**Hand-over note: robot vacuum mop with dock**

The customer supplies floor-care machines to a large appliance manufacturer, which sells them in North America under its own label. They need a robot that vacuums and mops, and a dock that empties its dust, washes and dries its pads, refills it with water and charges it. Households want to leave it alone for weeks. Volume is 100,000 a year. The contract is reopened every year, so motors, cells and pumps must be types that more than one factory makes.

**Robot**
- Passes under furniture with 100 mm of clearance and through 390 mm gaps, and turns round there.
- Weighs no more than 3.5 kg, dry.
- Travels at 0.25 m/s and cleans for one hour on a charge.
- Crosses sloped door strips up to 10 mm high and stops at stairs.
- Does hard floors and carpet in one run. Wet pads must stay clear of 7 mm pile.

**Dock**
- Stands at a wall. With the robot parked and the dock opened for service, it may take 400 mm of width and 550 mm of depth. Closed height is at most 360 mm.
- Gives at least 1 litre of clean water, takes back 1 litre of dirty water, and stores 1 litre of dust.
- Runs on 120 V, 60 Hz, from a two-blade NEMA 1-15 outlet without earth. The rating is 650 W.

**Both**
- Indoor use, with hair, grit, spilled water and pets.
- Must pass UL 1017.
- Pads, main brush, filter, dust store and water containers come out without tools.

We are a household appliance maker with moulding, press, machining, painting and assembly shops. Our suppliers cover castings, sintered and extruded parts, glass, rubber, textiles, springs, wiring and electronics.

## Design

### What the brief means in numbers

I plan on a dry robot of 3.2 kg and a dock of 4.4 kg. With the pads down, each pressing 2.8 N, the caster takes about 7.2 N. Each driven wheel then carries (31.4 − 5.6 − 7.2) / 2 = 9.3 N.

With the pads lifted, each wheel carries 14 N. The hardest wheel load is then a 10 mm strip: 14 N × 23.5 mm = 0.33 N m. In the dock it is the suction, 20 kPa on every wall of the bag chamber.

### Fitting the robot and 2 litres of water into the room allowed

| Choice | Taken | Other | Why the other loses |
|---|---|---|---|
| Robot's plan | round, 328 mm | square front, 328 wide | its corners sweep 464 mm, over the 390 gap |
| Tanks | above the robot's tail | beside the bay | 314 + 2 × 95 = 504 mm, over 400 |
| Pads on carpet | lifted | left in the dock | one run could not mix floors |
| Wheel gearing | three spur stages | two stages | the last gear needs 90 teeth of module 0.8, 72 mm, larger than the tyre |

The wheels stand on the centre line, so the robot turns on the spot. The dust bin is in the middle of the tail, between the suction fan and the robot's water tank (about 70 ml, refilled at the dock). The two spinning pads lie under them.

That makes the tail heavy. A 0.2 kg steel bar 123 mm ahead of the axle moves the centre of mass from about 3.5 to 11 mm ahead, so the robot does not sit back on its tail.

### Wheels that drop, pads that lift

Each wheel hangs on a 55.2 mm arm that is also its gearbox. The motor lies on the pivot line, so its lead only twists. The arm drops 28 degrees, 26 mm at the wheel. Its spring pulls 8 to 10 N, depending on its initial tension, or at most 4.8 N at the tyre. This is less than the 9.3 N load, so on flat floor the arm rests on its upper stop.

| Axis | Needs | Drive gives |
|---|---|---|
| Wheel | 0.33 N m on a strip | 0.12 rated, 0.5 peak, through 56:1 |
| Main brush | 0.055 N m at 1,100 rpm = 6.3 W | 12 W motor, 8.5:1 |
| Pad | 2.8 N × 38 mm × 0.8 = 0.09 N m | 0.15 N m |
| Pad lift | about 3.8 N × 5.5 mm = 0.02 N m | 0.08 N m |
| Side brush | to be tested | 0.03 rated, 0.12 peak |

At 0.5 N m the last pinion's teeth see 27 N, about 22 MPa, a third of acetal's yield strength; the rated load makes 5 MPa. The axle runs in two sintered bushes.

An eccentric of 5.5 mm throw moves each pad 11 mm: 9 above the floor and 2 below it, so springs can press the pad into hollows. The main brush floats 5.6 mm on its own hinged frame.

### Touching furniture

The bumper moves 3.5 mm against two springs, with 2.6 to 3.5 N in all. That absorbs 0.011 J, but the robot carries 0.15 J at full speed. The controller therefore slows it to about 0.08 m/s near what the lidar and front sensor see; any faster, and the bumper reaches its stops. Four cliff sensors watch for stairs.

### Keeping water from the mains

Blower, power supply and relay stand behind a partition in the lower housing. Hoses run in a drained gallery in front of it. Each way for air or wires above the mains parts has a 7 mm kerb. The two rear body screws' holes have none, and still need one or a seal. The pads are washed in water up to 8.5 mm; a probe at 9.5 stops the pump, and the tray's rim is at 13.

Suction puts 200 × 172 mm × 0.02 MPa = 690 N on a long wall of the bag chamber, so a cross wall ties the sides up to 76 mm. The stress above it must still be worked out.

### Pieces at 100,000 a year

| Pieces | Material | Process |
|---|---|---|
| Dock housing and body | ABS V0 | injection moulding |
| Robot shells, frames, ducts, dock lid, ramp | ABS | injection moulding |
| Bin, dock tanks, windows, hinge block | PC | injection moulding |
| Robot's water tank, wash tray | PP | injection moulding |
| Gears | acetal against PA6 | injection moulding |
| Tyres, brush blades, bellows | TPE | injection moulding |
| Keys, bin flap, refill nozzle | silicone | pressed in a mould |
| Gaskets; pads | foam; felt | die cutting |
| Axles | steel C10C, zinc | cold heading |
| Counterweight | steel S235, zinc | sawn and drilled |
| Contacts | phosphor bronze, nickel | stamping |
| Springs | stainless 304 | coiling |

Moulding asks for walls of 2 mm in the robot and about 3 in the dock, with 0.6 to 1 degree of draft on most faces. Faces where mould halves shut on each other mostly lean 3 degrees.

### Bought units, leads and hoses

Wheel and brush motors are 370 and 385 sizes, the lift motors N20, the cells 21700. Fan, lidar, blower, pumps and sensors come as units.

One main board feeds the robot. Only sockets with the same pin-out accept the same plug. Leads to the tail pass between the wheel housings, clear of the arms. In the dock, pumps and control board share a bracket above the lower housing.

### Building and servicing it

Wheel modules, brush drive and pad drives are built first and dropped into the chassis from above. Fan duct, fan, bumper, counterweight and board follow. The upper shell closes the robot, and battery, bottom cover and brushes go in from below.

The dock's housing is set down over the ramp's hooks. The wash hoses go on while it is open; the body, pumps and liner follow.

Pads pull off magnets and the brush guard unsnaps. Bin, filter, bag and the dock's tanks lift out. The side brush needs one screw undone.

### Check against the brief

- **Height under furniture:** met, 88 of 100 mm.
- **390 mm gap:** met, 353 mm with the side brush's sweep. When the robot turns, the soft arms bend.
- **Robot mass:** not shown: 3.2 kg is an estimate, under a tenth below 3.5. The pieces must be added up, then the robot weighed.
- **Speed:** met, π × 65 mm × 1.5 turns/s = 0.31 m/s; 0.25 is asked.
- **One hour:** met with everything at its rated load. Fan 25 + brush 12 + wheels 10 + pads 10 + side brush 2 + electronics about 5 = 64 W. The pack has four 21700 cells of 5 Ah: 72 Wh / 64 W = 67 minutes when new; below 89% of that capacity, the fan must be turned down. 18650 cells of 3.2 Ah are about 0.1 kg lighter, but their 46 Wh would last 43 minutes, or leave the fan only 7 W.
- **10 mm strips:** to be tested. The bumper's edge is at 12 mm and the torque suffices. A square edge would need a friction coefficient of 1.0.
- **Stairs:** to be tested.
- **7 mm pile:** not shown; to be tested. The lift is 9 mm, but where the caster sinks 1 mm less than the wheels, the pads' rear edges hang 1.2 mm lower, which leaves 9 − 1.2 = 7.8 mm. Play in the carriers' sleeves lowers the front edges by up to 1.5 mm, which leaves 9 − 0.3 − 1.5 = 7.2 mm. The felt is 2 mm thick for this: with 3 mm the same eccentrics would lift it only 8 mm, and miss by 0.8 mm. The 9 mm are enough until the caster sinks 1.6 mm less, so the difference must be measured on carpet, and the sleeves' play cut, before the throw is fixed.
- **Dock's room:** met. Width is 353 of 400 mm. Depth is 492 of 550 mm, with the brush's sweep in front and the open lid behind. Height is 319 of 360 mm.
- **Water:** met, about 1.5 litres clean, and 1.3 dirty up to the full sensor, for 1 litre each.
- **Dust:** met, a 1.2 litre bag for 1 litre.
- **Weeks alone:** missed with daily mopping: a wash takes about 0.12 litre and a refill 0.07, so 1.5 litres last about 8 runs. For 14 runs the tanks must grow to 2.7 litres clean and 1.7 dirty, unless the customer asks for fewer.
- **Hair, grit, pets:** to be tested at bushes and caster.
- **650 W on 120 V:** met, because the dock's controller holds the dryer off while the blower runs: 600 + 20 for charging + 9 for the pumps = 629 W, leaving 21 W for the supply's losses. The dryer's 30 W would make it 659 W.
- **UL 1017:** to be tested.
- **More than one source:** met for the standard motors (370, 385, N20) and the cells; open for the pad and side brush drives, fan, blower and pumps, which need a second approved type.
- **No tools:** missed for the robot's own small water tank, which sits under the screwed upper shell; met for the other items. The shell needs an opening over this tank, as over the bin, with the cover magnet there moved aside. No hand reaches the tank's two hoses beside the pump, so they need self-closing plug-in joints that part as the tank is lifted.
- **100,000 a year:** the processes suit it; cost is not worked out.

Three more weak spots stay open until the customer has answered. Charging at 1 A takes over five hours. The open lid reaches 34 mm behind the dock's body, so the dock cannot stand tight against the wall. The robot's small water tank needs refills during a large floor.

The model that follows still has the shut-in tank, dock tanks for about 8 runs, and two screw holes without kerb or seal. I hold back the release until the shut-in tank's opening and hose joints and the kerbs or seals are drawn, and the dock tanks' size is settled.

design.py (build123d, millimetres) builds the pieces and their assembly, and ends with product, the parts list, where each made piece names the folder of its shop programs. Its other words: bodies: what moves as one, the first standing still; joins: how the copies of a body hold; joints: a tree, each at 0 in the pose drawn; stops: copies that meet at the end of a range; couples: gears, screws, belts and cables; followers: pushed along until they touch; springs: their two ends; cables: drawn only; order: each copy with the way it comes from, and how far; show: about six seconds of the product at work; bends: pressed aside as the other moves; yearly: how many are made in a year; spec: the ratings, loads, sizes and flows of such a product; drives: what moves each axis. Part 1 of 5:

FILE: design.py
"""Robot vacuum mop with its washing dock. The robot faces -y; its heights count from the ramp that it stands on."""

import math

from build123d import *


# Mouldings and screws
WALL = 2
DOCK_WALL = 3
RAMP_WALL, TANK_WALL = 2.5, 2.5
DRAFT = 1
RIB_DRAFT = 0.6
SHUT_OFF = 3  # lean of the faces on which the halves of a mould meet
COVE, DOCK_COVE, TANK_COVE = WALL / 2, DOCK_WALL / 2, TANK_WALL / 2  # radii of inside corners
PLAY = 0.2
BOSS, PILOT, CLEAR = 6.4, 2.3, 3.3  # for thread-forming screws 2.9
SMALL_BOSS, SMALL_PILOT, SMALL_CLEAR = 5, 1.75, 2.6  # for thread-forming screws 2.2
EAR_T, GRIP, SMALL_GRIP = 2, 7.6, 4.6
MAGNET_D, MAGNET_H = 6, 3
GLUE = 0.1  # play of a glued seat
FOAM_T, FOAM_GAP, FOAM_LAND = 3, 2.1, 4  # closed-cell gaskets: free, squeezed by 30%, width
BARB = 0.6  # overlap of a snap

# Robot: body
RAMP_H = 8
BODY_R, FRONT_R, STEP_Y = 163, 153.5, 28
COVER_Z, FLOOR_Z, RIM_Z, SHELL_Z, DECK_Z = 10, 14, 66.6, 69, 74
FLOOR_TOP, SHELL_TOP = FLOOR_Z + WALL, SHELL_Z + WALL
EAR_Z = 22  # top of the low bosses
TOWER_Z = 58
TOWERS = [(-60, -113), (60, -113), (-84, 126), (84, 126)]
MAGNETS = [(-40, -122), (40, -122), (-118, 88), (24, 144)]
COVER_SCREWS = [(-26, -107), (26, -107), (-62, -45), (62, -45)]

# Robot: bumper and windows
BUMPER_R, BUMPER_Z, BUMPER_END, BUMPER_LIP, BUMPER_TRAVEL = 164, 12, 24.4, 157.5, 3.5
BUMPER_DRAFT = 0.8
NOTCH_ANGLE, NOTCH_W, NOTCH_Z = 222, 60, 36
FRONT_WINDOW = (-39, 39, 40, 61)
SIDE_WINDOW = (-22, -1, 41, 61)
STRIP_Z, STRIP_T, STRIP_BOSS_R = 12.2, 1.6, 159
STRIP_ANGLES = (243, 261, 279, 297)
FINGER_X, FINGER_Y, FINGER_T = (28, 52), -123, 3
TONGUE_X, TONGUE_Y, TONGUE_T = 141, (-48, -30), 2.6
BUMPER_YAW, GUIDE_TIP = 0.9, 158.4  # it turns about either finger, so a hit on the flank frees that side's switch
BUMPER_SPRING_X, BUMPER_SPRING_D, BUMPER_SPRING_L = 33, 6, 18
BUMP_SWITCHES = [(side * 45, FINGER_Y - 5.95) for side in (1, -1)]  # held in by the fingers until the bumper moves
SWITCH_L, SWITCH_H, SWITCH_T, SWITCH_PITCH = 12.8, 6.5, 5.8, 6.5
LEVER_HINGE, LEVER_L, LEVER_LIFT, LEVER_SWING = (-5.4, 5.3), 10.8, 12.5, 10

# Robot: turret and keys
LIDAR_Y, TURRET_D, TURRET_Z, SLOT_Z = -42, 70, 88, (76, 83)
TURRET_GROOVES, TURRET_PITCH = 9, 7
POST_R, POST_ANGLES = 31, (30, 150, 270)
LIDAR_EARS, LIDAR_Z = [(-30, -26), (30, -26), (-18, 33), (18, 33)], 62
PANEL_X, PANEL_Y = (-88, -73, -58), (-68, -8)
BUTTON_D, BUTTON_Y = 7, (-50, -27)
KEY_SPANS = [(-67.6, -52.4), (-51.6, -25.4), (-24.6, -8.4)]
KEY_BOARD, KEY_BOARD_Z = (-89, -47, -78, 2), 63.4
KEY_BOARD_HOLES = [(-73, -74), (-73, -2)]
POWER_SWITCH = (-53, -66)  # under the top cover

# Robot: wheel modules. Heights in a gear case count outward from the motor's face.
WHEEL_X, WHEEL_D, WHEEL_W, RIM_D = 103, 65, 16, 57
AXLE_Z = WHEEL_D / 2
FACE_X = WHEEL_X + 9
WHEEL_STAGES = [(0.5, 12, 44), (0.6, 12, 48), (0.8, 12, 46)]  # module, pinion, wheel; straight teeth throughout
SHIFT = 0.3
WHEEL_CENTRES = [sum(m * (a + b) / 2 for m, a, b in WHEEL_STAGES[:k]) for k in range(4)]
ARM_L = WHEEL_CENTRES[-1]
ARM_DROP = 28
CASE_H, NOSE_D, TAIL_D = 15, 31.2, 44.4
BARREL_D, TRUNNION_D = 28, 8
CASE_SCREWS = [(20.5, 14.6), (20.5, -14.6), (ARM_L + 24, 0)]
LUG_R, HOOK_D, TOE_T = 27, 4.4, 1.6
LUG = (-LUG_R * math.sin(math.radians(ARM_DROP / 2)), LUG_R * math.cos(math.radians(ARM_DROP / 2)))
WHEEL_SPRING_X, WHEEL_SPRING_D, WHEEL_SPRING_L = FACE_X + 7.2, 7, 76
WHEEL_SPRING_Y, WHEEL_SPRING_Z = -ARM_L + LUG[0] + HOOK_D / 2, AXLE_Z + LUG[1]
WELL_X, WELL_Y, WELL_WALL, HOUSING_Z = (90.5, 134.5), (-74.2, 38.5), 2.5, 68.5
HOUSING_EARS = [(96, -78.5), (139, -14), (126, 43)]
DROP_SWITCH, TRIP_R, TRIP_ANGLE = (107.5, -62.4, 56.1), 18.3, 52  # a fin on the arm, so far ahead of upright, lifts the lever in the last third of the drop
WHEEL_MOTOR_SCREWS, MOTOR_SCREW_R = [(0, -8.5), (0, 8.5)], 8  # M3 in the 370 motor, M2.5 in the 385

# Robot: caster, battery and main board
CASTER_Y, CASTER_TRAIL, CASTER_D, CASTER_W = -124, 7, 18, 12
CASTER_ROOF, CASTER_TOP, STEM_D = 24, 33, 7
RUNNER_X, RUNNER_Z = 21, 4  # they lift the caster over a sill
COUNTERWEIGHT, COUNTERWEIGHT_Y, COUNTERWEIGHT_Z = (100, 16), -123, 38  # with a full tank and wet mops the centre of mass stays 11 ahead of the axle
COUNTERWEIGHT_SCREWS = [(x, COUNTERWEIGHT_Y) for x in (-18, 18)]
BATTERY, BATTERY_Y = (143, 43, 22), -76
BAY_Z = 34.5
BATTERY_LEAD = (50, BATTERY_Y)
BOARD_T = 1.6
MAIN_BOARD, MAIN_BOARD_Z = (-72, 72, -106, -44), 42
MAIN_BOARD_HOLES = [(x, y) for x in (-61, 61) for y in (-91, -67)]

REAR_ROW, FRONT_ROW, SIDE_ROW = -49, -101, 67.3
MAIN_SOCKETS = {  # JST series, poles, x, y, turn; only sockets with one pin-out take the same plug
    "right wheel": ("PH", 6, -62, REAR_ROW, 0), "right rear cliff": ("GH", 3, -49.5, REAR_ROW, 0), "right wheel switch": ("GH", 2, -41, REAR_ROW, 0),
    "pump": ("ZH", 2, -33, REAR_ROW, 0), "right mop": ("PH", 2, -25, REAR_ROW, 0), "right lift": ("GH", 6, -14.5, REAR_ROW, 0),
    "plates": ("PH", 3, SIDE_ROW, -93, 90), "receiver": ("GH", 5, 1, REAR_ROW, 0), "left lift": ("GH", 6, 16.5, REAR_ROW, 0),
    "left mop": ("PH", 2, 27.5, REAR_ROW, 0), "brush": ("PH", 2, 35.5, REAR_ROW, 0), "fan": ("PH", 4, 46.5, REAR_ROW, 0), "left wheel": ("PH", 6, 62, REAR_ROW, 0),
    "left rear cliff": ("GH", 3, SIDE_ROW, -75, 90), "left wheel switch": ("GH", 2, SIDE_ROW, -83.5, 90), "battery": ("XH", 5, 52, -79, 90),
    "wall": ("GH", 3, -SIDE_ROW, -75, 90), "side brush": ("PH", 2, -SIDE_ROW, -83.5, 90), "keys": ("SH", 4, -25.5, -80, 90),
    "right front cliff": ("GH", 3, -24, FRONT_ROW, 0), "right bumper": ("GH", 2, -15.5, FRONT_ROW, 0), "speaker": ("SH", 2, -7.5, FRONT_ROW, 0),
    "obstacle": ("GH", 4, 2, FRONT_ROW, 0), "lidar": ("ZH", 4, 12.5, FRONT_ROW, 0), "left bumper": ("GH", 2, 22, FRONT_ROW, 0),
    "left front cliff": ("GH", 3, 30.5, FRONT_ROW, 0), "carpet": ("GH", 3, 39.5, FRONT_ROW, 0),
}
SOCKET_H = {"SH": 4.2, "GH": 4.2, "ZH": 4.5, "PH": 6, "XH": 7}
KEY_SOCKET_Y = -14

# Robot: brushes
ROLLER_Y, ROLLER_Z, ROLLER_D, ROLLER_X = 4, 19.3, 39, (-70, 62)
HOOD_X, HOOD_R, HOOD_Z = (-80, 68), 22.5, 6
PIVOT_Y, PIVOT_X, PIVOT_D, BRUSH_FLOAT = -36, 45, 4, 8
PIVOT_BOSSES = [(-49, -43.5), (49, -43.5)]
BRUSH_STAGES, BRUSH_LEAN, BRUSH_CASE_H = [(0.6, 12, 48), (0.8, 15, 32)], 135, 13.4
BRUSH_CENTRES = [0, 18.8, 36.8]  # roller, idler, motor
BRUSH_SCREWS, BRUSH_COVER_SCREW = [(-26.5, 0), (25, 0)], (-8, 32.5)
GUARD_LATCHES, LATCH_W = (-60, 30), 8.4
ROLLER_ENGAGES = 4.7  # in the brush gear's socket
OUTLET, COLLAR_Y, COLLAR_LEAN = (-28, 14, 21, 43), 32, 10
FLOAT_STOP = (-40, ROLLER_Y)
SIDE_BRUSH, SIDE_BRUSH_R, SIDE_GEAR_D = (-103, -101), 86, 38
SIDE_ARMS, SIDE_SWEEP = (194, 252), 24
SIDE_EARS, SIDE_GEAR_Z = [(25, 0), (15, 20)], 20

# Robot: air and water
BIN, BIN_Z, BIN_GATE = (-35, 35, 25.2, 130), 67, (0, 83)
BIN_FACE_R = 72.8  # the bin's front is curved about the brush frame's pivot, so the bellows seals over the whole float
FILTER, FILTER_Z = (17, 25, 39.5, 126.5), 63.8
BIN_INLET, BIN_OUTLET, DUST_PORT = (-28, 14, 29, 44), (44, 65, 19.5, 33), (-14, 14, 20, 40)
FLAP_Y, FLAP_Z, FLAP_STUD = 127.1, 19, (6, 15.8)  # sunk into the bin, so that it passes the tunnel's gasket
BIN_LATCH_Y, BIN_LATCH_Z, WELL_Z = 78, 55, 40
DUCT_MOUTH, DUCT_Y, PORT_MOUTH = 36.2, (41.5, 68), 131.2
DUCT_Z, DUCT_EARS = 36, [(70, 37.7), (129.8, 74)]
FAN, FAN_D, FAN_Z, FAN_EARS = (104, 74), 60, 38, [(68, 54), (87, 108)]
VENTS = [(96, 116, z, z + 3) for z in range(40, 64, 5)]
WATER_TANK, WATER_TANK_Z, WATER_TANK_GATE = (-126, -82, 49, 105), 60, (-104, 70)
TANK_SPIGOTS, OVERFLOW = [(62, 23), (62, 54)], (-103, 88)
PUMP, PUMP_EARS = (-54, 53), [(-72, 42), (-48, 35.6)]
REFILL, REFILL_D, PORT_D = (-50, 54), 12, 9
REFILL_BORE, REFILL_BORE_L, FUNNEL_L, VALVE_L = 4, 5, 4.9, 8  # the valve's socket, behind its funnel, takes the bead of the dock's nozzle
LENSES, LENS_D = [(x, 54) for x in (-11, 0, 11)], 7  # left and right for homing, the middle one for orders
PLATE_BEND = 1.3
PLATE_ANGLES, PLATE_Z, PLATE_W, PLATE_T, PLATE_BOSS_R = (78, 102), 38, 12, 0.3, 152

# Robot: mops
MOP_X, MOP_Y, MOP_D, CLOTH_T, MOP_LIFT = 58, 88, 112, 2, 9
MOP_FLOAT = 2  # travel below the floor; heights count with the cloth on the floor
CARRIER_Z, GUIDE_X, GUIDE_Y, GUIDE_D, SLEEVE_Z, SOCKET_Z = 19, 16.5, 22, 3, 41, 63
MOP_SCREW_R, MOP_HEX = 11, 10
CAM_X, CAM_Z, CAM_D, LIFT_Y, CLAMP_Y, CLAMP_X = 2.7, 32, 16.4, 27.5, 33, 10.5
CAM_THROW, CAM_TURN = (MOP_LIFT + MOP_FLOAT) / 2, 35  # turned so far from its lowest while the mops lie on the wash tray's ribs
MOP_SINK = MOP_FLOAT - CAM_THROW * (1 - math.cos(math.radians(CAM_TURN)))
DRIPS, DRIP_R, DRIP_Z = [(-41, 130), (41, 130)], 45, 17.5

# Robot: sensors
CLIFFS = [(-74, -122, -31), (74, -122, 211), (-144.5, 47, 270), (144.5, 47, 270)]  # x, y, the way to the ear
CLIFF_EAR = 13
OBSTACLE_EARS, WALL_EAR, SENSOR_Z = [(-13, -134), (13, -134)], (-143, 6), 42
SPEAKER, CARPET = (92, -99), (83, -79)

# Dock: outside
DOCK_X, DOCK_Y, DOCK_R, DOCK_DRAFT, LID_OVER = 157, (38, 271), (42, 26), 0.6, 1
FOOT_H, BODY_Z, DOCK_Z = 3, 110, 296
CHEEK_Y, BAY_R = 92, 166
LID_Z, LID_TOP, LID_EDGE, LID_WALL = 296.6, 314, 15, 3.2
LID_GROOVES, LID_PITCH, GROOVE_W, GROOVE_DEPTH = 25, 9.5, 3.4, 1.2
TAB_W, TAB_L, TAB_T = 56, 15, 4
BLOCK_X, BLOCK_Y, BLOCK_TOP, BLOCK_WALL = 60, (251, 283), 319, 3
HINGE_Y, HINGE_Z, HINGE_D, LID_OPENS = 274.5, 303, 3, 95
KNUCKLE_X, KNUCKLE_L, CHEEK_X = (50.9, 55.3), 70, 47.2
BLOCK_SCREWS, BLOCK_SEAT = [(x, 262) for x in (-38, -19, 19, 38)], 308.5
STRIP_Y, STRIP_H = (127, 243), 6
SQUARE = (96, 122, 131, 164)
SEAM_Y, SEAM_W, SEAM_DEPTH = 172, 1.2, 0.5
PILOT_LIGHT, LED_D = (128, 124), 5
RAMP_X, RAMP_FRONT, RAMP_NOSE, RAMP_R, CHEEK_H = 154, -153, 3, 20, 20
PLUG_AT = (-230, 300, 303)

# Dock: inside
HOUSING_TOP, BODY_TOP = FOOT_H + DOCK_WALL, BODY_Z + DOCK_WALL
DOCK_BOSS_Z = BODY_TOP + 7.5
FEET = [(-147, 103), (147, 103), (-116, 252), (116, 252)]
DOCK_TOWERS = [(-137, 128), (137, 128), (-136, 252), (136, 252)]
HOOK_X, HOOK_W, HOOK_Y, HOOK_T = 137, 8, 108, 3
TRAY_X, TRAY_Y, TRAY_R, TRAY_TOP = 117, 30, 163.5, 13
TRACK_PLAY, RAIL_H, RAIL_Y, RAIL_FLARE, HUMP_H = 0.7, 4.5, (-62, -20), 10, 1
WASH_X, WASH_Y, WASH_Z, WASH_D = (-12, 12), 155, 17, 7  # clean water in, waste out
PROBE_Z = 9.5  # the mops are washed in water up to 8.5; here the probe stops the pump
TANK_X, TANK_Y, TANK_Z, TANK_R = (53, 148), (58, 194), (BODY_TOP + 3, 292), 30
TANK_FLOOR, TANK_MAGNET = TANK_Z[0] + 17, (92, 110)  # each stands on a skirt round its pipes
DIRTY_PORTS, CLEAN_PORTS, PIPE_D, PIPE_Z = [(128, 148), (128, 170)], [(-128, 170)], 10, (TANK_Z[0] + 1, 282)
SOCKET_D, SOCKET_GRIP, NIPPLE_D = 12, 4, 5.6
HANDLE_Z, HANDLE_L, HANDLE_T, HANDLE_EAR = DOCK_Z + 3.5, 50, 4.4, 16
CHAMBER, CHAMBER_SCREWS = (-48, 48, 50, 250), [(x, y) for x in (-30, 30) for y in (95, 230)]
CHAMBER_R, TIE_Y, TIE_Z = 14, 171.5, 200
CHAMBER_OUTLET, OUTLET_X = (202, 232, 127, 150), 46.9
MOTOR_FILTER, FILTER_SILL = (38, 41.8, CHAMBER_OUTLET[0] - 5, CHAMBER_OUTLET[1] + 4), DOCK_BOSS_Z + DOCK_WALL + DOCK_COVE + 0.2
RISER_Y, RISER_D, RISER_TOP, DUST_Z = 193, 32, 140, RAMP_H + 30
SPOUT_Z, SPOUT_D, FLANGE_Y, FLANGE = 260, 26, 170, 44
BLOWER, BLOWER_D, BLOWER_Z, BLOWER_INLET = (92, 218), 92, (12, 104), 36
OUTLET_EARS = [(70, 245.4), (118.4, 220)]
DOCK_VENTS = [(40, 120, z, z + 4) for z in range(24, 72, 8)]
CORD_AT, CORD_D = (-112, 84), 5.6
SUPPLY, SUPPLY_HOLES, DEVICE_Z = (0, 239), (69.9, 44.5), HOUSING_TOP + 8
RELAY = (-88, 246)
RELAY_HOLES = [(RELAY[0] + x, RELAY[1]) for x in (-24, 24)]
MAINS_ROOM, PARTITION_T = [(-170, 0, 227.4, 290), (-42.6, 170, 212.6, 290)], 3.4
GALLERY_SLOTS = [(x, x + 3, 148, 184) for x in (-144, -136, -128, -120)] + [(x, x + 3, 142, 164) for x in (117, 125)]
DRYER, DRYER_DUCT, DRYER_WALL = (-75, 184), (-107, 76.5, 120, 203), 1.6
DRYER_WAIST, DRYER_STEP = 43.6, 182  # the duct is low within this of the middle, and behind this beside the blower
DRYER_EARS = [(DRYER[0] + x, DRYER[1]) for x in (-27, 27)]
DRYER_SLOTS = [(-74, -46, 15, 17.5), (46, 74, 15, 20)]  # one over each mop; the nearer is the narrower, which shares the air evenly
DRYER_Z, DRYER_LOW = 21.6, 12.8  # the duct's roof, and where it passes under the wash hoses
CONTACT_BOSS_R, CONTACT_Z = 180, 33
DOCK_PUMPS, DOCK_PUMP_D, BOOT_T, BOOT_H = [(-132, 212), (-98, 212)], 27, 1.2, 16
HOSE_WAY, WIRE_WAY, TUB_DRAINS = (-79, -53, 198, 222), (-42, -30, 254, 262), [(-112, 152), (112, 152)]
BRACKET_SCREWS = [(-115, 232), (-62, 246), (-115, 259)]
DOCK_BOARD, DOCK_BOARD_Z = (-137, -53, 229, 264), DOCK_BOSS_Z + 11
DOCK_BOARD_HOLES = [(-131, 246.5), (-76, 246.5)]
DOCK_ROW, DOCK_BACK_ROW = 234, 260
DOCK_SOCKETS = {
    "clean level": ("GH", 3, -131, DOCK_ROW, 0), "water pump": ("PH", 3, -121.5, DOCK_ROW, 0), "air pump": ("ZH", 2, -112.5, DOCK_ROW, 0),
    "light": ("SH", 2, -104.5, DOCK_ROW, 0), "probe": ("GH", 2, -96.5, DOCK_ROW, 0), "beacon": ("GH", 5, -86.5, DOCK_ROW, 0),
    "dryer": ("XH", 2, -68.5, DOCK_ROW, 0), "contacts": ("PH", 2, -59, DOCK_ROW, 0), "supply": ("XH", 4, -58, 247, 90),
    "relay": ("SH", 3, -60, DOCK_BACK_ROW, 0), "dirty level": ("GH", 3, -69.5, DOCK_BACK_ROW, 0), "tank": ("GH", 3, -79, DOCK_BACK_ROW, 0),
}
LEVEL_Y, LEVELS = 160, {-1: 150, 1: 262}  # clean tank low, dirty tank full


def polar(r, angle, centre=(0, 0)):
    return (centre[0] + r * math.cos(math.radians(angle)), centre[1] + r * math.sin(math.radians(angle)))


def lean(height, draft=DRAFT):
    return abs(height) * math.tan(math.radians(draft))


def both(points):
    """The points and their mirror images on the other side."""
    return [(side * x, y) for side in (1, -1) for x, y in points]


def about(centre, points):
    return [(centre[0] + x, centre[1] + y) for x, y in points]


MOPS = both([(MOP_X, MOP_Y)])
GUIDES = [p for mop in MOPS for p in about(mop, both([(GUIDE_X, GUIDE_Y)]))]
LIFT_MOTORS = about((CAM_X, 0), MOPS)
CLAMP_SCREWS = [p for motor in LIFT_MOTORS for p in about(motor, both([(CLAMP_X, CLAMP_Y)]))]
CLIFF_SCREWS = [polar(CLIFF_EAR, a, (x, y)) for x, y, a in CLIFFS]
STRIP_SCREWS = [polar(STRIP_BOSS_R, a) for a in STRIP_ANGLES]
POSTS = [polar(POST_R, a) for a in POST_ANGLES]
PLATE_SCREWS = [polar(PLATE_BOSS_R, a) for a in PLATE_ANGLES]
CONTACT_SCREWS = [polar(CONTACT_BOSS_R, a) for a in PLATE_ANGLES]
SUPPLY_SCREWS = about(SUPPLY, [(i * SUPPLY_HOLES[0] / 2, j * SUPPLY_HOLES[1] / 2) for i in (-1, 1) for j in (-1, 1)])
BRUSH_IDLER, BRUSH_MOTOR = (polar(r, BRUSH_LEAN) for r in BRUSH_CENTRES[1:])


# Sketches


def disc(d, *centres):
    with BuildSketch() as sketch:
        with Locations(*centres or [(0, 0)]):
            Circle(d / 2)
    return sketch.sketch


def slab(x0, x1, y0, y1, r=0, inset=0):
    with BuildSketch() as sketch:
        with Locations(((x0 + x1) / 2, (y0 + y1) / 2)):
            size = (abs(x1 - x0) - 2 * inset, abs(y1 - y0) - 2 * inset)
            RectangleRounded(*size, r - inset) if r > max(inset, 0) else Rectangle(*size)
    return sketch.sketch


def slabs(spans, r=0):
    return Sketch([slab(*span, r).face() for span in spans])


def outline(*corners):
    """A polygon; a corner's third number is its radius."""
    turn = sum(a[0] * b[1] - a[1] * b[0] for a, b in zip(corners, corners[1:] + corners[:1]))
    with BuildSketch() as sketch:
        Polygon(*[c[:2] for c in corners][:: 1 if turn > 0 else -1], align=None)
        for x, y, r in (c for c in corners if len(c) > 2 and c[2] > 0):
            fillet(sketch.vertices().sort_by_distance((x, y, 0))[0], r)
    return sketch.sketch


def link(a, da, b, db):
    """Two circles and the tangents between them."""
    way = math.degrees(math.atan2(b[1] - a[1], b[0] - a[0]))
    spread = math.degrees(math.acos((da - db) / 2 / math.dist(a, b)))
    with BuildSketch() as sketch:
        with BuildLine():
            tail = ThreePointArc(*(polar(da / 2, way + t, a) for t in (spread, 180, -spread)))
            head = ThreePointArc(*(polar(db / 2, way + t, b) for t in (-spread, 0, spread)))
            Line(tail @ 1, head @ 0)
            Line(head @ 1, tail @ 0)
        make_face()
    return sketch.sketch


def hexagon(flats):
    return outline(*(polar(flats / math.sqrt(3), a) for a in range(0, 360, 60)))


def flatted(d, over):
    """A shaft's section with one flat."""
    return disc(d) - slab(-d, d, over - d / 2, d)


def teeth(module, count, shift, gap_first):
    """Involute teeth of 20 degrees, with 0.16 modules of backlash in a pair; a tooth, or a gap, lies on +x."""
    pitch, pressure = module * count / 2, math.radians(20)
    base, tip, root = pitch * math.cos(pressure), pitch + module * (1 + shift), pitch - module * (1.25 - shift)
    involute = lambda r: math.tan(a := math.acos(min(base / r, 1))) - a
    half = lambda r: math.degrees((math.pi / 2 + 2 * shift * math.tan(pressure) - 0.08) / count + involute(pitch) - involute(r))
    low = max(root, base)
    radii = (root, 0.55 * low + 0.45 * tip, tip)
    edges = []
    for k in range(count):
        middle = (k + 0.5 * gap_first) * 360 / count
        rise, fall = ([polar(r, middle + side * half(r)) for r in radii] for side in (-1, 1))
        after = polar(root, middle + 360 / count - half(root))
        edges += [Edge.make_three_point_arc(*rise), Edge.make_line(rise[2], fall[2]), Edge.make_three_point_arc(*fall[::-1]), Edge.make_line(fall[0], after)]
    return Sketch([Face(Wire(edges))])


# Features


def pad(sketch, z0, z1, draft=DRAFT, on=Plane.XY, mode=Mode.ADD):
    """Extrudes the sketch from z0, where it has its size, to z1, narrowing by the draft."""
    solids = []
    for face in sketch.faces():
        solid = extrude(face, amount=abs(z1 - z0), dir=(0, 0, 1), mode=Mode.PRIVATE).solid()
        if draft:
            solid = solid.draft([f for f in solid.faces() if abs(f.normal_at().Z) < 0.5], Plane.XY, draft)
        solids.append(on.offset(z0) * (solid if z1 > z0 else solid.mirror(Plane.XY)))
    if mode != Mode.PRIVATE:
        add(solids, mode=mode)
    return Part(solids)


def pocket(sketch, z0, z1, draft=DRAFT, on=Plane.XY):
    pad(sketch, z0, z1, draft, on, Mode.SUBTRACT)


def level_edges(shape, z):
    return [edge for edge in shape.edges() if all(abs((edge @ t).Z - z) < 1e-4 for t in (0, 0.4, 1))]


def capped(sketch, z0, z1, r, draft=DRAFT, mode=Mode.ADD):
    """A pad that is rounded at its far end; taken away, it leaves a pocket with a cove round its floor."""
    solids = [solid.fillet(r, level_edges(solid, z1)) for solid in pad(sketch, z0, z1, draft, mode=Mode.PRIVATE).solids()]
    if mode != Mode.PRIVATE:
        add(solids, mode=mode)
    return Part(solids)


def rooted(sketch, floor, top, r, draft=DRAFT, mode=Mode.ADD):
    """Walls or posts that stand on a face at floor, with a cove round their roots."""
    root, solids = floor - math.copysign(0.5, top - floor), []
    for face in sketch.faces():
        wall = pad(face, root, top, draft, mode=Mode.PRIVATE).solid()
        spread = Face(face.outer_wire().offset_2d(r + 0.2), [wire.offset_2d(-r - 0.2) for wire in face.inner_wires()])
        plinth = pad(spread, floor, root, 0, mode=Mode.PRIVATE).solid()
        solid = wall.fuse(plinth).solid()
        solids.append(solid.fillet(r, [edge for edge in level_edges(solid, floor) if wall.distance_to(edge @ 0.5) < 0.01]))
    if mode != Mode.PRIVATE:
        add(solids, mode=mode)
    return Part(solids)


def coved(room, r, mouth):
    """The air in a moulding, open at mouth: its upright corners are rounded, then all round its floor."""
    box = room.bounding_box()
    floor = box.min.Z if mouth > box.center().Z else box.max.Z
    upright = [edge for edge in room.edges() if abs((edge @ 0).Z - (edge @ 1).Z) > 1]
    faces = lambda edge: [face for face in room.faces() if edge in face.edges()]
    corners = [edge for edge in upright if len(pair := faces(edge)) == 2 and pair[0].normal_at(edge @ 0.5).get_angle(pair[1].normal_at(edge @ 0.5)) > 20]
    room = room.fillet(1.2 * r, corners)
    return room.fillet(r, level_edges(room, round(floor, 2)))


def holes(d, centres, z0, z1, on=Plane.XY):
    pocket(disc(d, *centres), z0, z1, 0, on)


def cored(d, centres, z0, z1):
    """Deep holes: straight where the screw or pin grips, drafted beyond."""
    straight = z0 + math.copysign(min(GRIP if d > SMALL_PILOT else SMALL_GRIP, abs(z1 - z0)), z1 - z0)
    holes(d, centres, z0, straight)
    if abs(z1 - straight) > 0.1:
        pocket(disc(d, *centres), straight, z1, RIB_DRAFT)


def turned(*profile, at=((0, 0),), on=Plane.XY, mode=Mode.ADD):
    """Revolves a profile of (r, z) corners about z, at each of the places."""
    solid = revolve(Plane.XZ * outline(*profile), Axis.Z, mode=Mode.PRIVATE).solid()
    solids = [on * Pos(x, y) * solid for x, y in at]
    if mode != Mode.PRIVATE:
        add(solids, mode=mode)
    return Part(solids)


def bosses(centres, root, top, small=False, pilot=None):
    """Screw bosses on a wall whose face lies at root, cored down into it."""
    way = math.copysign(1, top - root)
    d, pilot = (SMALL_BOSS, pilot or SMALL_PILOT) if small else (BOSS, pilot or PILOT)
    pad(disc(d, *centres), root - way * 0.5, top, RIB_DRAFT)
    depth = min(abs(top - root) + 0.6, 10 * pilot)
    cored(pilot, centres, top, top - way * depth)


def cup_ears(centres, foot, seat, small=True):
    """Ears that sit like cups over the bosses below them."""
    d = (SMALL_BOSS if small else BOSS) + 0.6
    pad(disc(d + 3.4, *centres), foot, seat + EAR_T)
    pocket(disc(d, *centres), foot, seat)
    holes(SMALL_CLEAR if small else CLEAR, centres, seat, seat + EAR_T)


# Robot: shells


def drum(r, z0, z1, edge):
    return turned((0, z0), (r, z0), (r - lean(z1 - z0), z1, edge), (0, z1), mode=Mode.PRIVATE)


def body_form(inset, z0, z1, edge, mode=Mode.ADD):
    """The body's plan, smaller behind the bumper than at the tail: widest at z0, with an edge radius at z1."""
    form = drum(FRONT_R - inset, z0, z1, edge) + (drum(BODY_R - inset, z0, z1, edge) & pad(slab(-200, 200, STEP_Y + inset, 200), z0, z1, mode=Mode.PRIVATE))
    if mode != Mode.PRIVATE:
        add(form, mode=mode)
    return form


def chassis_notches():
    """What opens the chassis's wall from above: for the side brush and for the two sensors that look out."""
    with BuildPart() as notches:
        outward = math.degrees(math.atan2(SIDE_BRUSH[1], SIDE_BRUSH[0]))
        d = SIDE_GEAR_D + 6.4
        pad(link(SIDE_BRUSH, d, polar(12, outward, SIDE_BRUSH), d + 8), RIM_Z + 1, FLOOR_Z - 1, SHUT_OFF)
        pad(slab(*FRONT_WINDOW[:2], -160, -141, 0, -1), RIM_Z + 1, FRONT_WINDOW[2], SHUT_OFF)
        pad(slab(-160, -147, SIDE_WINDOW[0] - 1, SIDE_WINDOW[1] + 1, 0, -1), RIM_Z + 1, SIDE_WINDOW[2], SHUT_OFF)
    return notches.part


def chassis_ports():
    """The openings in the tail."""
    with BuildPart() as ports:
        slots = [(x - 7.5, x + 7.5, PLATE_Z, PLATE_Z + 1.6) for x, _ in (polar(BODY_R - 2, a) for a in PLATE_ANGLES)]
        pad(slabs(slots), -200, -154.8, 0, Plane.XZ)
        pad(slab(*DUST_PORT, 3), -200, -BODY_R, 0, Plane.XZ)
        pad(slab(*DUST_PORT, 3), -BODY_R, 1 - PORT_MOUTH, RIB_DRAFT, Plane.XZ)
        pad(disc(REFILL_D, REFILL) + disc(LENS_D, *LENSES), -200, -148, 0, Plane.XZ)
        pad(slabs(VENTS, 1), -200, -108, 0, Plane.XZ)
    return ports.part


def tongue_slot(side):
    """In the wall just above the floor, open to the front: the bumper's tongue slides in it."""
    span = slab(TONGUE_Y[0] - 16, TONGUE_Y[1] + BUMPER_TRAVEL + 0.5, FLOOR_TOP, FLOOR_TOP + TONGUE_T + 2 * PLAY)
    return pad(span, side * 200, side * (TONGUE_X - 0.5), 0, Plane.YZ, Mode.PRIVATE)


def speaker_grille():
    return [SPEAKER, *(polar(4.5, a, SPEAKER) for a in range(0, 360, 60)), *(polar(9, a, SPEAKER) for a in range(15, 360, 30))]


def cliff_windows(length, width):
    return Sketch([(Pos(x, y) * Rot(0, 0, a) * slab(-length / 2, length / 2, -width / 2, width / 2, 1)).face() for x, y, a in CLIFFS])


def make_chassis():
    with BuildPart() as chassis:
        body_form(0, RIM_Z, FLOOR_Z, 2.5)
        fillet([edge for edge in chassis.edges() if edge.bounding_box().size.Z > 40 and edge.center().Y > STEP_Y and abs(edge.center().X) < FRONT_R], COVE)  # the step behind the bumper
        tail = drum(BODY_R - WALL, RIM_Z, FLOOR_TOP, 0) & pad(slab(-200, 200, STEP_Y + WALL, 200), RIM_Z, FLOOR_TOP, mode=Mode.PRIVATE)
        add(drum(FRONT_R - WALL, RIM_Z, FLOOR_TOP, COVE) + coved(tail.solid(), COVE, RIM_Z), mode=Mode.SUBTRACT)
        root = FLOOR_TOP - 0.5
        # Wheel wells, with the lower halves of the arms' bearings
        wells = [(side * WELL_X[0], side * WELL_X[1], *WELL_Y) for side in (1, -1)]
        openings = Sketch([slab(*w, 4, WELL_WALL).face() for w in wells])
        add(rooted(slabs(wells, 2), FLOOR_TOP, AXLE_Z, COVE, RIB_DRAFT, Mode.PRIVATE) & body_form(WALL / 2, RIM_Z, FLOOR_Z, 1, Mode.PRIVATE))
        pocket(openings, AXLE_Z, FLOOR_Z, RIB_DRAFT)
        for side in (1, -1):
            holes(BARREL_D + 0.3, [(-ARM_L, AXLE_Z)], side * (WELL_X[0] - 1), side * (WELL_X[0] + 4), Plane.YZ)
            holes(TRUNNION_D + 0.3, [(-ARM_L, AXLE_Z)], side * (WELL_X[1] - 4), side * (WELL_X[1] + 0.5), Plane.YZ)
        bosses(both(HOUSING_EARS), FLOOR_TOP, AXLE_Z)
        # Battery bay, open below, with the main board's bosses on its roof
        bay = (-BATTERY[0] / 2, BATTERY[0] / 2, BATTERY_Y - BATTERY[1] / 2, BATTERY_Y + BATTERY[1] / 2)
        rooted(slab(*bay, 0.7, -0.8 - WALL), FLOOR_TOP, BAY_Z + WALL, COVE)
        fillet(level_edges(chassis.part, BAY_Z + WALL), COVE + WALL)
        capped(slab(*bay, 0.7, -0.8), FLOOR_Z, BAY_Z, COVE, mode=Mode.SUBTRACT)
        pocket(Pos(*BATTERY_LEAD) * slab(-5, 7, -9, 9, 2), BAY_Z, BAY_Z + WALL, 0)
        bosses(MAIN_BOARD_HOLES, BAY_Z + WALL, MAIN_BOARD_Z, small=True)
        # Caster dome and sleeve
        caster = [(0, CASTER_Y)]
        rooted(disc(44, *caster), FLOOR_TOP, CASTER_ROOF + WALL, COVE)
        rooted(disc(STEM_D + 4.6, *caster), CASTER_ROOF + WALL, CASTER_TOP, COVE)
        capped(disc(40, *caster), FLOOR_Z, CASTER_ROOF, COVE, mode=Mode.SUBTRACT)
        holes(STEM_D + 0.3, caster, CASTER_ROOF, CASTER_TOP)
        bosses(OBSTACLE_EARS, CASTER_ROOF + WALL, SENSOR_Z, small=True)
        bosses(COUNTERWEIGHT_SCREWS, CASTER_ROOF + WALL, COUNTERWEIGHT_Z)
        # Hollow towers for the upper shell's screws
        rooted(disc(12.4, *TOWERS), FLOOR_TOP, TOWER_Z, COVE)
        pocket(disc(8.6, *TOWERS), FLOOR_Z, TOWER_Z - WALL)
        holes(CLEAR, TOWERS, TOWER_Z - WALL, TOWER_Z)
        # Bumper: side stops, finger slots, spring channels, pegs for the switches
        pad(slabs([(side * (FRONT_R - 1.5), side * GUIDE_TIP, 11, 13.4) for side in (1, -1)]), RIM_Z, RIM_Z - 16, RIB_DRAFT)
        spring_end = FINGER_Y + FINGER_T + BUMPER_SPRING_L
        for side in (1, -1):
            x, half = side * BUMPER_SPRING_X, BUMPER_SPRING_D / 2 + PLAY
            channel = slab(x - half - 1.4, x + half + 1.4, FINGER_Y + 7.5, spring_end + 2) - slab(x - half, x + half, FINGER_Y, spring_end - 0.05)
            pad(channel, root, FLOOR_TOP + BUMPER_SPRING_D + 1, RIB_DRAFT)
            slot = (side * (FINGER_X[0] - PLAY), side * (FINGER_X[1] + PLAY), FINGER_Y, FINGER_Y + FINGER_T + BUMPER_TRAVEL + PLAY)
            pocket(slab(*slot), FLOOR_TOP, FLOOR_Z, 0)
            pocket(slab(*slot, 0, -0.6), FLOOR_Z, FLOOR_Z + 0.7, 45)  # clears the cove at the finger's root
        pad(disc(2 - GLUE, *(p for s in BUMP_SWITCHES for p in about(s, both([(SWITCH_PITCH / 2, 0)])))), root, FLOOR_TOP + 3, 0)
        # Brush bay and the saddles of its pivots
        pocket(slab(HOOD_X[0] - 4, HOOD_X[1] + 19.5, -27, ROLLER_Y + 28.5, 3) + slab(HOOD_X[0] - 7, 0, ROLLER_Y - 6, ROLLER_Y + 6, 2), FLOOR_TOP, FLOOR_Z)
        saddle_top = ROLLER_Z + PIVOT_D / 2 + 0.3
        pad(slabs([(x - 1.75, x + 1.75, y, PIVOT_Y + 4.5) for x, y in PIVOT_BOSSES]), root, saddle_top, RIB_DRAFT)
        bosses(PIVOT_BOSSES, FLOOR_TOP, saddle_top, small=True)
        pocket(link((PIVOT_Y, ROLLER_Z), PIVOT_D + 0.3, (PIVOT_Y, ROLLER_Z + 6), PIVOT_D + 0.5), -60, 60, 0, Plane.YZ)
        # Mop drives: shaft holes, guide pin seats, cradles of the lift motors, drip holes
        holes(30, MOPS, FLOOR_TOP, FLOOR_Z)
        bosses(GUIDES, FLOOR_TOP, EAR_Z, pilot=GUIDE_D + 0.1)
        cradles = [(x - CLAMP_X, x + CLAMP_X, y + CLAMP_Y - 1.2, y + CLAMP_Y + 1.2) for x, y in LIFT_MOTORS]
        pad(slabs(cradles), root, CAM_Z + 5, RIB_DRAFT)
        pad(slabs([(x - 5, x + 5, y + CLAMP_Y + 12, y + CLAMP_Y + 14) for x, y in LIFT_MOTORS]), root, CAM_Z - 5, RIB_DRAFT)
        pad(slabs([(x - 3, x + 3, y + LIFT_Y + 28.1, y + LIFT_Y + 29.7) for x, y in LIFT_MOTORS]), root, CAM_Z - 2, RIB_DRAFT)
        pad(slabs([(x - 5, x + 5, y + LIFT_Y - 1.7, y + LIFT_Y - 0.1) for x, y in LIFT_MOTORS]), root, CAM_Z - 3.2, RIB_DRAFT)
        bosses(CLAMP_SCREWS, FLOOR_TOP, CAM_Z + 5)
        pocket(slabs([(x - 6.15, x + 6.15, y + CLAMP_Y - 3, y + CLAMP_Y + 3) for x, y in LIFT_MOTORS]), CAM_Z + 5, CAM_Z - 5, RIB_DRAFT)
        pad(disc(9, *DRIPS), root, DRIP_Z)
        pocket(disc(6, *DRIPS), FLOOR_Z, DRIP_Z - WALL)
        holes(4, DRIPS, DRIP_Z, FLOOR_Z)
        holes(9, [OVERFLOW], FLOOR_TOP, FLOOR_Z)
        # Tunnel from the bin to the tail, with the land for its gasket
        x, roof = DUST_PORT[1], DUST_PORT[3]
        tunnel, within = slab(-x - WALL - 0.3, x + WALL + 0.3, PORT_MOUTH + 1.5, BODY_R), body_form(WALL / 2, RIM_Z, FLOOR_Z, 1, Mode.PRIVATE)
        land = pad(slab(-x - FOAM_LAND - 0.5, x + FOAM_LAND + 0.5, PORT_MOUTH, PORT_MOUTH + 2.2), root, roof + FOAM_LAND + 0.5, RIB_DRAFT, mode=Mode.PRIVATE)
        wall = pad(slab(-25, 25, 150, 170), root, roof + 6, 0, mode=Mode.PRIVATE) - drum(BODY_R - WALL + 0.1, RIM_Z, FLOOR_Z, 0)
        ends = (pad(tunnel, root, roof + WALL, RIB_DRAFT, mode=Mode.PRIVATE) + land + wall).solid()
        joints = [edge for edge in ends.edges() if abs(edge.center().X) < x + WALL + 0.5 and PORT_MOUTH + 1 < edge.center().Y < BODY_R and FLOOR_TOP < edge.center().Z < roof + WALL + 0.1]
        add(ends.fillet(1.2, [edge for edge in joints if edge.bounding_box().size.Y < 2]) & within)
        add(rooted(tunnel, FLOOR_TOP, roof + WALL, COVE, RIB_DRAFT, Mode.PRIVATE) & within)
        capped(slab(-x, x, PORT_MOUTH + WALL, BODY_R - 4.5, 2), FLOOR_Z, DUST_PORT[2] - WALL, COVE, mode=Mode.SUBTRACT)
        # Seats of the bin and the water tank, and the lower walls of the bin's well
        pad(slab(*WATER_TANK, 16, -0.9) - slab(*WATER_TANK, 16, 0.55), root, FLOOR_TOP + 2.5, 0)
        foot = PIVOT_Y + BIN_FACE_R
        pad(slabs([(side * (BIN[1] - 0.4), side * (BIN[1] + 1.1), y, BIN[3] - 6) for side, y in ((1, DUCT_Y[1] + 4), (-1, foot + 1))]), root, WELL_Z - PLAY, RIB_DRAFT)
        pad(slabs([(side * 27, side * 21, BIN[3] - 0.6, BIN[3] + 0.8) for side in (1, -1)] + [(21, 29, foot - 1.6, foot - 0.2)]), root, FLOOR_TOP + 2.5, 0)
        pocket(disc(8, BIN_GATE, WATER_TANK_GATE), FLOOR_TOP, FLOOR_TOP - 0.7)  # clears the gates of bin and tank
        # Bosses for ducts, pump, fan, side brush, sensors, charging plates and bottom cover
        bosses(DUCT_EARS + PUMP_EARS + CLIFF_SCREWS, FLOOR_TOP, EAR_Z, small=True)
        bosses(about(SIDE_BRUSH, SIDE_EARS), FLOOR_TOP, EAR_Z + 2)
        bosses(FAN_EARS[1:] + [WALL_EAR], FLOOR_TOP, SENSOR_Z)
        bosses(PLATE_SCREWS, FLOOR_TOP, PLATE_Z, small=True)
        pad(disc(BOSS, *COVER_SCREWS), root, FLOOR_Z + 10.5, RIB_DRAFT)
        holes(PILOT, COVER_SCREWS, FLOOR_Z, FLOOR_Z + 9)
        # What looks or sounds through the floor
        pocket(cliff_windows(14.4, 5.4) + disc(12, CARPET) + disc(2.6, *speaker_grille()), FLOOR_TOP, FLOOR_Z, 0)
        add(chassis_notches(), mode=Mode.SUBTRACT)
        add([chassis_ports(), tongue_slot(1), tongue_slot(-1)], mode=Mode.SUBTRACT)
    return chassis.part


def button_centres():
    return [(sum(PANEL_X[1:]) / 2, y) for y in BUTTON_Y]


def key_spans():
    return [(PANEL_X[0] + 0.6, PANEL_X[1] - 0.6, *span) for span in KEY_SPANS]


def skirt_notches():
    """Where the upper shell's skirt clears the wheel housings."""
    return pad(slabs([(side * (WELL_X[0] - 1), side * (WELL_X[1] + 1), WELL_Y[0] - 1, 0) for side in (1, -1)]), SHELL_Z - 4, SHELL_Z, SHUT_OFF, mode=Mode.PRIVATE)


def bin_opening(more=0):
    """With a bay on each side for the lid's latch."""
    return slab(*BIN, 6, -0.4 - more) + slab(BIN[0] - 3.1, BIN[1] + 3.1, BIN_LATCH_Y - 9, BIN_LATCH_Y + 9, 1, -more)


def make_upper_shell():
    with BuildPart() as shell:
        lidar = (0, LIDAR_Y)
        body_form(WALL + 0.3, SHELL_Z - 4, SHELL_TOP, 1)
        body_form(WALL + 1.9, SHELL_Z - 4, SHELL_Z, 0, Mode.SUBTRACT)
        add(skirt_notches(), mode=Mode.SUBTRACT)
        holes(2.6, both([(math.sqrt((BODY_R - WALL) ** 2 - (STEP_Y + WALL) ** 2), STEP_Y + WALL)]), SHELL_Z - 4, SHELL_TOP)  # clears the coves in the chassis's step
        # Turret collar, and the bosses that carry the lidar and the key board
        rooted(disc(TURRET_D + 2, lidar) - disc(TURRET_D - 1.6, lidar), SHELL_TOP, SLOT_Z[0], 0.8)
        holes(55, [lidar], SHELL_Z, SHELL_TOP)
        holes(SMALL_CLEAR, about(lidar, POSTS), SHELL_Z, SHELL_TOP)
        bosses(about(lidar, LIDAR_EARS), SHELL_Z, LIDAR_Z + EAR_T, small=True)
        bosses(KEY_BOARD_HOLES, SHELL_Z, KEY_BOARD_Z + BOARD_T, small=True)
        holes(SMALL_PILOT, KEY_BOARD_HOLES, SHELL_Z, SHELL_TOP)
        holes(BUTTON_D + 0.4, button_centres(), SHELL_Z, SHELL_TOP)
        pocket(slab(*key_spans()[0][:3], KEY_SPANS[-1][1], 1.5, -PLAY), SHELL_Z, SHELL_TOP, 0)
        pocket(Pos(*POWER_SWITCH) * slab(-3, 3, -6, 6, 1.5), SHELL_Z, SHELL_TOP, 0)
        # The bin's well, whose walls keep leads and fingers out; screw bosses, sockets of the mop guides
        rooted(bin_opening(1.8), SHELL_Z, WELL_Z, COVE, RIB_DRAFT)
        pocket(slab(BIN[0] - 0.2, BIN[1] + 0.2, 15, 40), WELL_Z, BIN_Z - 10)
        pocket(slab(-20, 20, 120, 140), WELL_Z, DUST_PORT[3] + 6)
        pocket(bin_opening(0.3), WELL_Z, SHELL_TOP, RIB_DRAFT)
        bosses(TOWERS, SHELL_Z, TOWER_Z)
        pad(disc(BOSS, *GUIDES), SHELL_Z + 0.5, SOCKET_Z, RIB_DRAFT)
        holes(GUIDE_D + PLAY, GUIDES, SOCKET_Z, SOCKET_Z + 3)
        holes(GUIDE_D + PLAY, GUIDES, SHELL_TOP, SOCKET_Z + 4.5)
        # The brush frame's upper stop, and the ribs that hold the water tank and the bumper's springs down
        rise = (ROLLER_Y - PIVOT_Y) * math.sin(math.radians(BRUSH_FLOAT))
        pad(slab(FLOAT_STOP[0] - 1, FLOAT_STOP[0] + 1, FLOAT_STOP[1] - 5, FLOAT_STOP[1] + 5), SHELL_Z + 0.5, ROLLER_Z + HOOD_R + rise, RIB_DRAFT)
        pad(slabs([(WATER_TANK[0] + 10, WATER_TANK[1] - 10, y, y + 1.4) for y in (58, 76)]), SHELL_Z + 0.5, WATER_TANK_Z + WALL, RIB_DRAFT)
        pad(slabs([(x - 1.1, x + 1.1, FINGER_Y + 9.5, FINGER_Y + 15.5) for x in (-BUMPER_SPRING_X, BUMPER_SPRING_X)]), SHELL_Z + 0.5, FLOOR_TOP + BUMPER_SPRING_D + 0.6, RIB_DRAFT)
        # Magnet wells
        seat = DECK_Z - WALL - MAGNET_H
        pad(disc(13, *MAGNETS), SHELL_Z + 0.5, seat - 1.5)
        pad(disc(MAGNET_D + 3, *MAGNETS), SHELL_Z, seat - MAGNET_H - 1.2)
        holes(MAGNET_D + 3.6, MAGNETS, SHELL_TOP, seat)
        holes(MAGNET_D + GLUE, MAGNETS, seat, seat - MAGNET_H)
    return shell.part


def make_top_cover():
    with BuildPart() as cover:
        under = DECK_Z - WALL
        body_form(0, RIM_Z + 0.4, DECK_Z, 2.5)
        body_form(WALL, RIM_Z + 0.4, under, 0.5, Mode.SUBTRACT)
        pad(disc(286) - disc(283.6) - slab(-50, 50, 100, 160), under + 0.5, SHELL_TOP, 0)  # rib that rests on the upper shell
        pad(slabs([(BIN[0] + 10, BIN[1] - 10, y, y + 1.2) for y in (BIN[2] + 15, BIN[3] - 15)]), under + 0.5, BIN_Z + WALL + PLAY, 0)  # ribs that hold the bin down
        pad(disc(MAGNET_D + 3, *MAGNETS), under + 0.5, under - MAGNET_H, 0)
        holes(MAGNET_D + GLUE, MAGNETS, under, under - MAGNET_H)
        holes(TURRET_D + 2.6, [(0, LIDAR_Y)], under, DECK_Z)
        pocket(slab(PANEL_X[0], PANEL_X[2], *PANEL_Y, 2, -0.3), under, DECK_Z, 0)
    return cover.part


def make_bottom_cover():
    """Closes the battery bay and holds the bumper strip up. What passes under the bumper rides up its bevel and its runners."""
    with BuildPart() as cover:
        top = COVER_Z + WALL
        plan = (disc(292) & slab(-150, 150, -150, -30)) - slabs([(side * WELL_X[0], side * 160, WELL_Y[0], 0) for side in (1, -1)]) - disc(62, SIDE_BRUSH)
        pad(plan - slab(-160, -100, -100, 0), top, COVER_Z)
        turned((141, COVER_Z), (147, COVER_Z), (147, top - 0.8), mode=Mode.SUBTRACT)
        runner = outline((CASTER_Y - 16, COVER_Z + 0.5), (CASTER_Y - 1, RUNNER_Z, 8), (CASTER_Y + 13, RUNNER_Z, 8), (CASTER_Y + 30, COVER_Z + 0.5))
        add(pad(runner, -30, 30, 0, Plane.YZ, Mode.PRIVATE) & pad(slabs([(x - 1, x + 1, -150, -80) for x in (-RUNNER_X, RUNNER_X)]), top, 0, mode=Mode.PRIVATE))
        pad(disc(10, *COVER_SCREWS), top - 0.5, FLOOR_Z)
        pad(slabs([(-52, 52, y, y + 1.6) for y in (-50, -36)]), top - 0.5, FLOOR_Z, 0)
        pocket(disc(6.4, *COVER_SCREWS), COVER_Z, FLOOR_Z - 1.6)
        holes(CLEAR, COVER_SCREWS, FLOOR_Z - 1.6, FLOOR_Z)
        pocket(cliff_windows(16, 7) + disc(13, CARPET) + disc(38, (0, CASTER_Y)) + disc(2.6, *speaker_grille()), top, COVER_Z, 0)
    return cover.part


def make_turret_cap():
    with BuildPart() as cap:
        r = TURRET_D / 2
        turned((0, TURRET_Z), (r - 1, TURRET_Z, 1.5), (r - 0.8, SLOT_Z[1]), (r - 2.8, SLOT_Z[1]), (r - 3, TURRET_Z - 2.4, 0.5), (0, TURRET_Z - 2.4))
        pad(disc(SMALL_BOSS, *POSTS), TURRET_Z - 2, SHELL_TOP, RIB_DRAFT)
        cored(SMALL_PILOT, POSTS, SHELL_TOP, SLOT_Z[1] - 2)
        for k in range(TURRET_GROOVES):
            x = (k - (TURRET_GROOVES - 1) / 2) * TURRET_PITCH
            pocket(outline((x - 1.5, TURRET_Z + 0.2), (x, TURRET_Z - 0.9), (x + 1.5, TURRET_Z + 0.2)), -r, r, 0, Plane.XZ)
    return cap.part


def make_panel():
    with BuildPart() as panel:
        pad(slab(*PANEL_X[1:], *PANEL_Y, 2), SHELL_TOP, DECK_Z)
        pocket(slab(*PANEL_X[1:], *PANEL_Y, 2, 1.8), SHELL_TOP, DECK_Z - 1.8)
        holes(BUTTON_D + 0.4, button_centres(), SHELL_TOP, DECK_Z)
    return panel.part


def key_mat(x0, x1):
    """The mat that joins soft keys: it stands on the key board, over the switches."""
    pad(slab(x0, x1, PANEL_Y[0] - 2, PANEL_Y[1] + 2, 1), KEY_BOARD_Z + BOARD_T, SHELL_Z)
    pocket(slab(x0, x1, PANEL_Y[0] - 2, PANEL_Y[1] + 2, 1, 1.3), KEY_BOARD_Z + BOARD_T, SHELL_Z - 1.2)

def make_button_pad():
    with BuildPart() as buttons:
        key_mat(PANEL_X[1] + 1.2, PANEL_X[2])
        turned((0, SHELL_Z), (BUTTON_D / 2, SHELL_Z), (BUTTON_D / 2 - 0.1, DECK_Z + 0.3, 1), (0, DECK_Z + 0.3), at=button_centres())
    return buttons.part


def make_key_strip():
    with BuildPart() as keys:
        key_mat(PANEL_X[0] - 0.8, PANEL_X[1] + 0.8)
        pad(slab(*key_spans()[0][:3], KEY_SPANS[-1][1], 1.5), SHELL_Z, DECK_Z - 1.5)
        pad(slabs(key_spans(), 1.5), DECK_Z - 1.5, DECK_Z, 6)
    return keys.part


# Robot: bumper


def bumper_radius(z):
    return BUMPER_R - lean(z - BUMPER_Z, BUMPER_DRAFT)


def bumper_band(outer, inner, z0, z1):
    """A ring that lies from outer to inner below the bumper's face."""
    return turned(*((bumper_radius(z) - depth, z) for depth, z in ((outer, z0), (outer, z1), (inner, z1), (inner, z0))), mode=Mode.PRIVATE)


def bumper_notch():
    return pad(Rot(0, 0, NOTCH_ANGLE) * slab(150, 170, -NOTCH_W / 2, NOTCH_W / 2), BUMPER_Z - 1, NOTCH_Z, 3, mode=Mode.PRIVATE)


def front_opening(more=0):
    return pad(slab(*FRONT_WINDOW, 3, -more), 200, 150, 0, Plane.XZ, Mode.PRIVATE)


def side_opening(more=0):
    return pad(slab(*SIDE_WINDOW, 2, -more), -200, -150, 0, Plane.YZ, Mode.PRIVATE)


def make_bumper():
    with BuildPart() as bumper:
        low, high, under = BUMPER_R, bumper_radius(DECK_Z), DECK_Z - WALL
        turned((low, BUMPER_Z, 0.8), (high, DECK_Z, 2.5), (BUMPER_LIP, DECK_Z, 0.8), (BUMPER_LIP, under), (bumper_radius(under) - WALL, under, 0.6), (low - WALL, BUMPER_Z))
        pocket(slab(-200, 200, BUMPER_END, 200), DECK_Z + 1, BUMPER_Z - 1, BUMPER_DRAFT)
        seat = STRIP_Z + STRIP_T
        for a in STRIP_ANGLES:  # bosses for the strip
            x, y = polar(STRIP_BOSS_R, a)
            add(pad(link((x, y), SMALL_BOSS, (x, y - 4), SMALL_BOSS - 1), seat + 6.5, seat, mode=Mode.PRIVATE) & bumper_band(1, 20, BUMPER_Z, DECK_Z))
        holes(SMALL_PILOT, STRIP_SCREWS, seat, seat + 6.5)
        tongues = slabs([(side * TONGUE_X, side * 170, *TONGUE_Y) for side in (1, -1)], 2) & disc(2 * BUMPER_R - WALL)
        pad(tongues, FLOOR_TOP + PLAY, FLOOR_TOP + PLAY + TONGUE_T, 0)  # they carry its ends, and the robot if it is lifted by them
        add(front_opening(5) & bumper_band(-1, 0.6, BUMPER_Z, DECK_Z), mode=Mode.SUBTRACT)  # sunk frame round the window
        add([bumper_notch(), front_opening(), side_opening()], mode=Mode.SUBTRACT)
    return bumper.part


def window(opening):
    add(opening(2.5) & bumper_band(WALL, WALL + 1.3, BUMPER_Z, DECK_Z))  # flange for the adhesive
    add(opening(-0.15) & bumper_band(WALL - 0.8, WALL + 0.5, BUMPER_Z, DECK_Z))


def make_front_window():
    with BuildPart() as pane:
        window(front_opening)
    return pane.part


def make_side_window():
    with BuildPart() as pane:
        window(side_opening)
    return pane.part


def make_bumper_strip():
    """Screwed under the bumper; its fingers rise through the floor to the springs and switches."""
    with BuildPart() as strip:
        top = STRIP_Z + STRIP_T
        sector = outline((0, 0), polar(220, STRIP_ANGLES[0] - 3), polar(220, STRIP_ANGLES[-1] + 3))
        tabs = slabs([(side * (FINGER_X[0] - 2), side * (FINGER_X[1] + 2), -148, FINGER_Y + 6.8) for side in (1, -1)], 2)
        pad(((disc(2 * (BUMPER_R - WALL - 0.3)) - disc(2 * 148)) & sector) + tabs, top, STRIP_Z, 0)
        rooted(slabs([(side * FINGER_X[0], side * FINGER_X[1], FINGER_Y, FINGER_Y + FINGER_T) for side in (1, -1)], 0.4), top, FLOOR_TOP + 8, STRIP_T / 2, RIB_DRAFT)
        holes(SMALL_CLEAR, STRIP_SCREWS, STRIP_Z, top)
    return strip.part


def make_side_brush():
    with BuildPart() as brush:
        for start in SIDE_ARMS:
            path = [(8, start), (48, start - SIDE_SWEEP * 0.35), (SIDE_BRUSH_R, start - SIDE_SWEEP)]
            sides = [[polar(r, a + way * math.degrees(w / 2 / r)) for (r, a), w in zip(path, (7, 5, 5))] for way in (-1, 1)]
            with BuildSketch(mode=Mode.PRIVATE) as blade:
                with BuildLine():
                    ThreePointArc(*sides[0])
                    ThreePointArc(*sides[1])
                    Line(sides[0][0], sides[1][0])
                    Line(sides[0][2], sides[1][2])
                make_face()
            add(pad(blade.sketch_local, 0, SIDE_GEAR_Z, 0, mode=Mode.PRIVATE) & brush_cone(2.6, 0))
        turned((0, 18.5), (6, 18.5), (12, 16, 1), (12, 10), (0, 10))
        pocket(slab(-2.45, 2.45, -2.45, 2.45), 18.5, 14.5, 0)
        holes(SMALL_CLEAR, [(0, 0)], 10, 15)
        holes(6, [(0, 0)], 10, 12.5)
        pocket(disc(19) - disc(11), 10, 14.6, 3)
    return brush.part


def brush_cone(above, below):
    """What lies between two heights over the line that the side brush's arms droop along."""
    line = [(0, 12.5), (12, 11.5), (30, 5.5), (62, 0.6), (130, 0.1)]
    return turned(*((r, z + above) for r, z in line), *((r, z + below) for r, z in line[::-1]), mode=Mode.PRIVATE)


# Dock: shells


def dock_plan(inset=0):
    x, front, rear = DOCK_X - inset, DOCK_Y[0] + inset, DOCK_Y[1] - inset
    return outline((-x, front, DOCK_R[0] - inset), (x, front, DOCK_R[0] - inset), (x, rear, DOCK_R[1] - inset), (-x, rear, DOCK_R[1] - inset))


def housing_form(inset, bottom):
    """The lower housing, with the parking bay taken out of its front."""
    form = pad(dock_plan(lean(DOCK_Z - BODY_Z, DOCK_DRAFT) + inset), BODY_Z, bottom, DOCK_DRAFT, mode=Mode.PRIVATE)
    more = lean(BODY_Z - bottom) + inset
    return form - pad(disc(2 * (BAY_R + more)) + slab(-200, 200, -200, CHEEK_Y + more), bottom, BODY_Z, mode=Mode.PRIVATE)


def bay_ports():
    """The openings in the bay's wall."""
    with BuildPart() as ports:
        slots = [(x - 8, x + 8, CONTACT_Z, CONTACT_Z + 2) for x, _ in (polar(BAY_R + 2, a) for a in PLATE_ANGLES)]
        sketch = slabs(slots + DRYER_SLOTS) + Pos(0, DUST_Z) * dust_way(-GLUE) + disc(PORT_D, (REFILL[0], RAMP_H + REFILL[1]))
        pad(sketch + disc(LENS_D, *about((0, RAMP_H), LENSES)) + disc(WASH_D, *((x, WASH_Z) for x in (0, *WASH_X))), -60, -171.5, 0, Plane.XZ)
    return ports.part


def dust_way(inset=0):
    """The section of the way from the robot's port into the elbow."""
    return slab(-13.2, 13.2, -9.5, 9.5, 3, inset)


def mains_room(more=0):
    """Round the supply, the relay and the blower."""
    return slab(*MAINS_ROOM[0], 0, -more) + slab(*MAINS_ROOM[1], 0, -more) + disc(BLOWER_D + 4 + 2 * more, BLOWER)


def rear_ports():
    """Exhaust slots and the cord's hole."""
    return pad(slabs(DOCK_VENTS, 1.5) + Pos(*CORD_AT) * (disc(10) & slab(-6, 6, -4.5, 4.5)), -310, -264.5, 0, Plane.XZ, Mode.PRIVATE)


def hollow_towers(centres, floor, top, d):
    """Tall posts, cored from below, with a screw boss on each."""
    shoulder = top - 9
    rooted(disc(d, *centres), floor + DOCK_WALL, shoulder, COVE)
    capped(disc(d - 2 * WALL, *centres), floor, shoulder - WALL, COVE, mode=Mode.SUBTRACT)
    bosses(centres, shoulder, top)
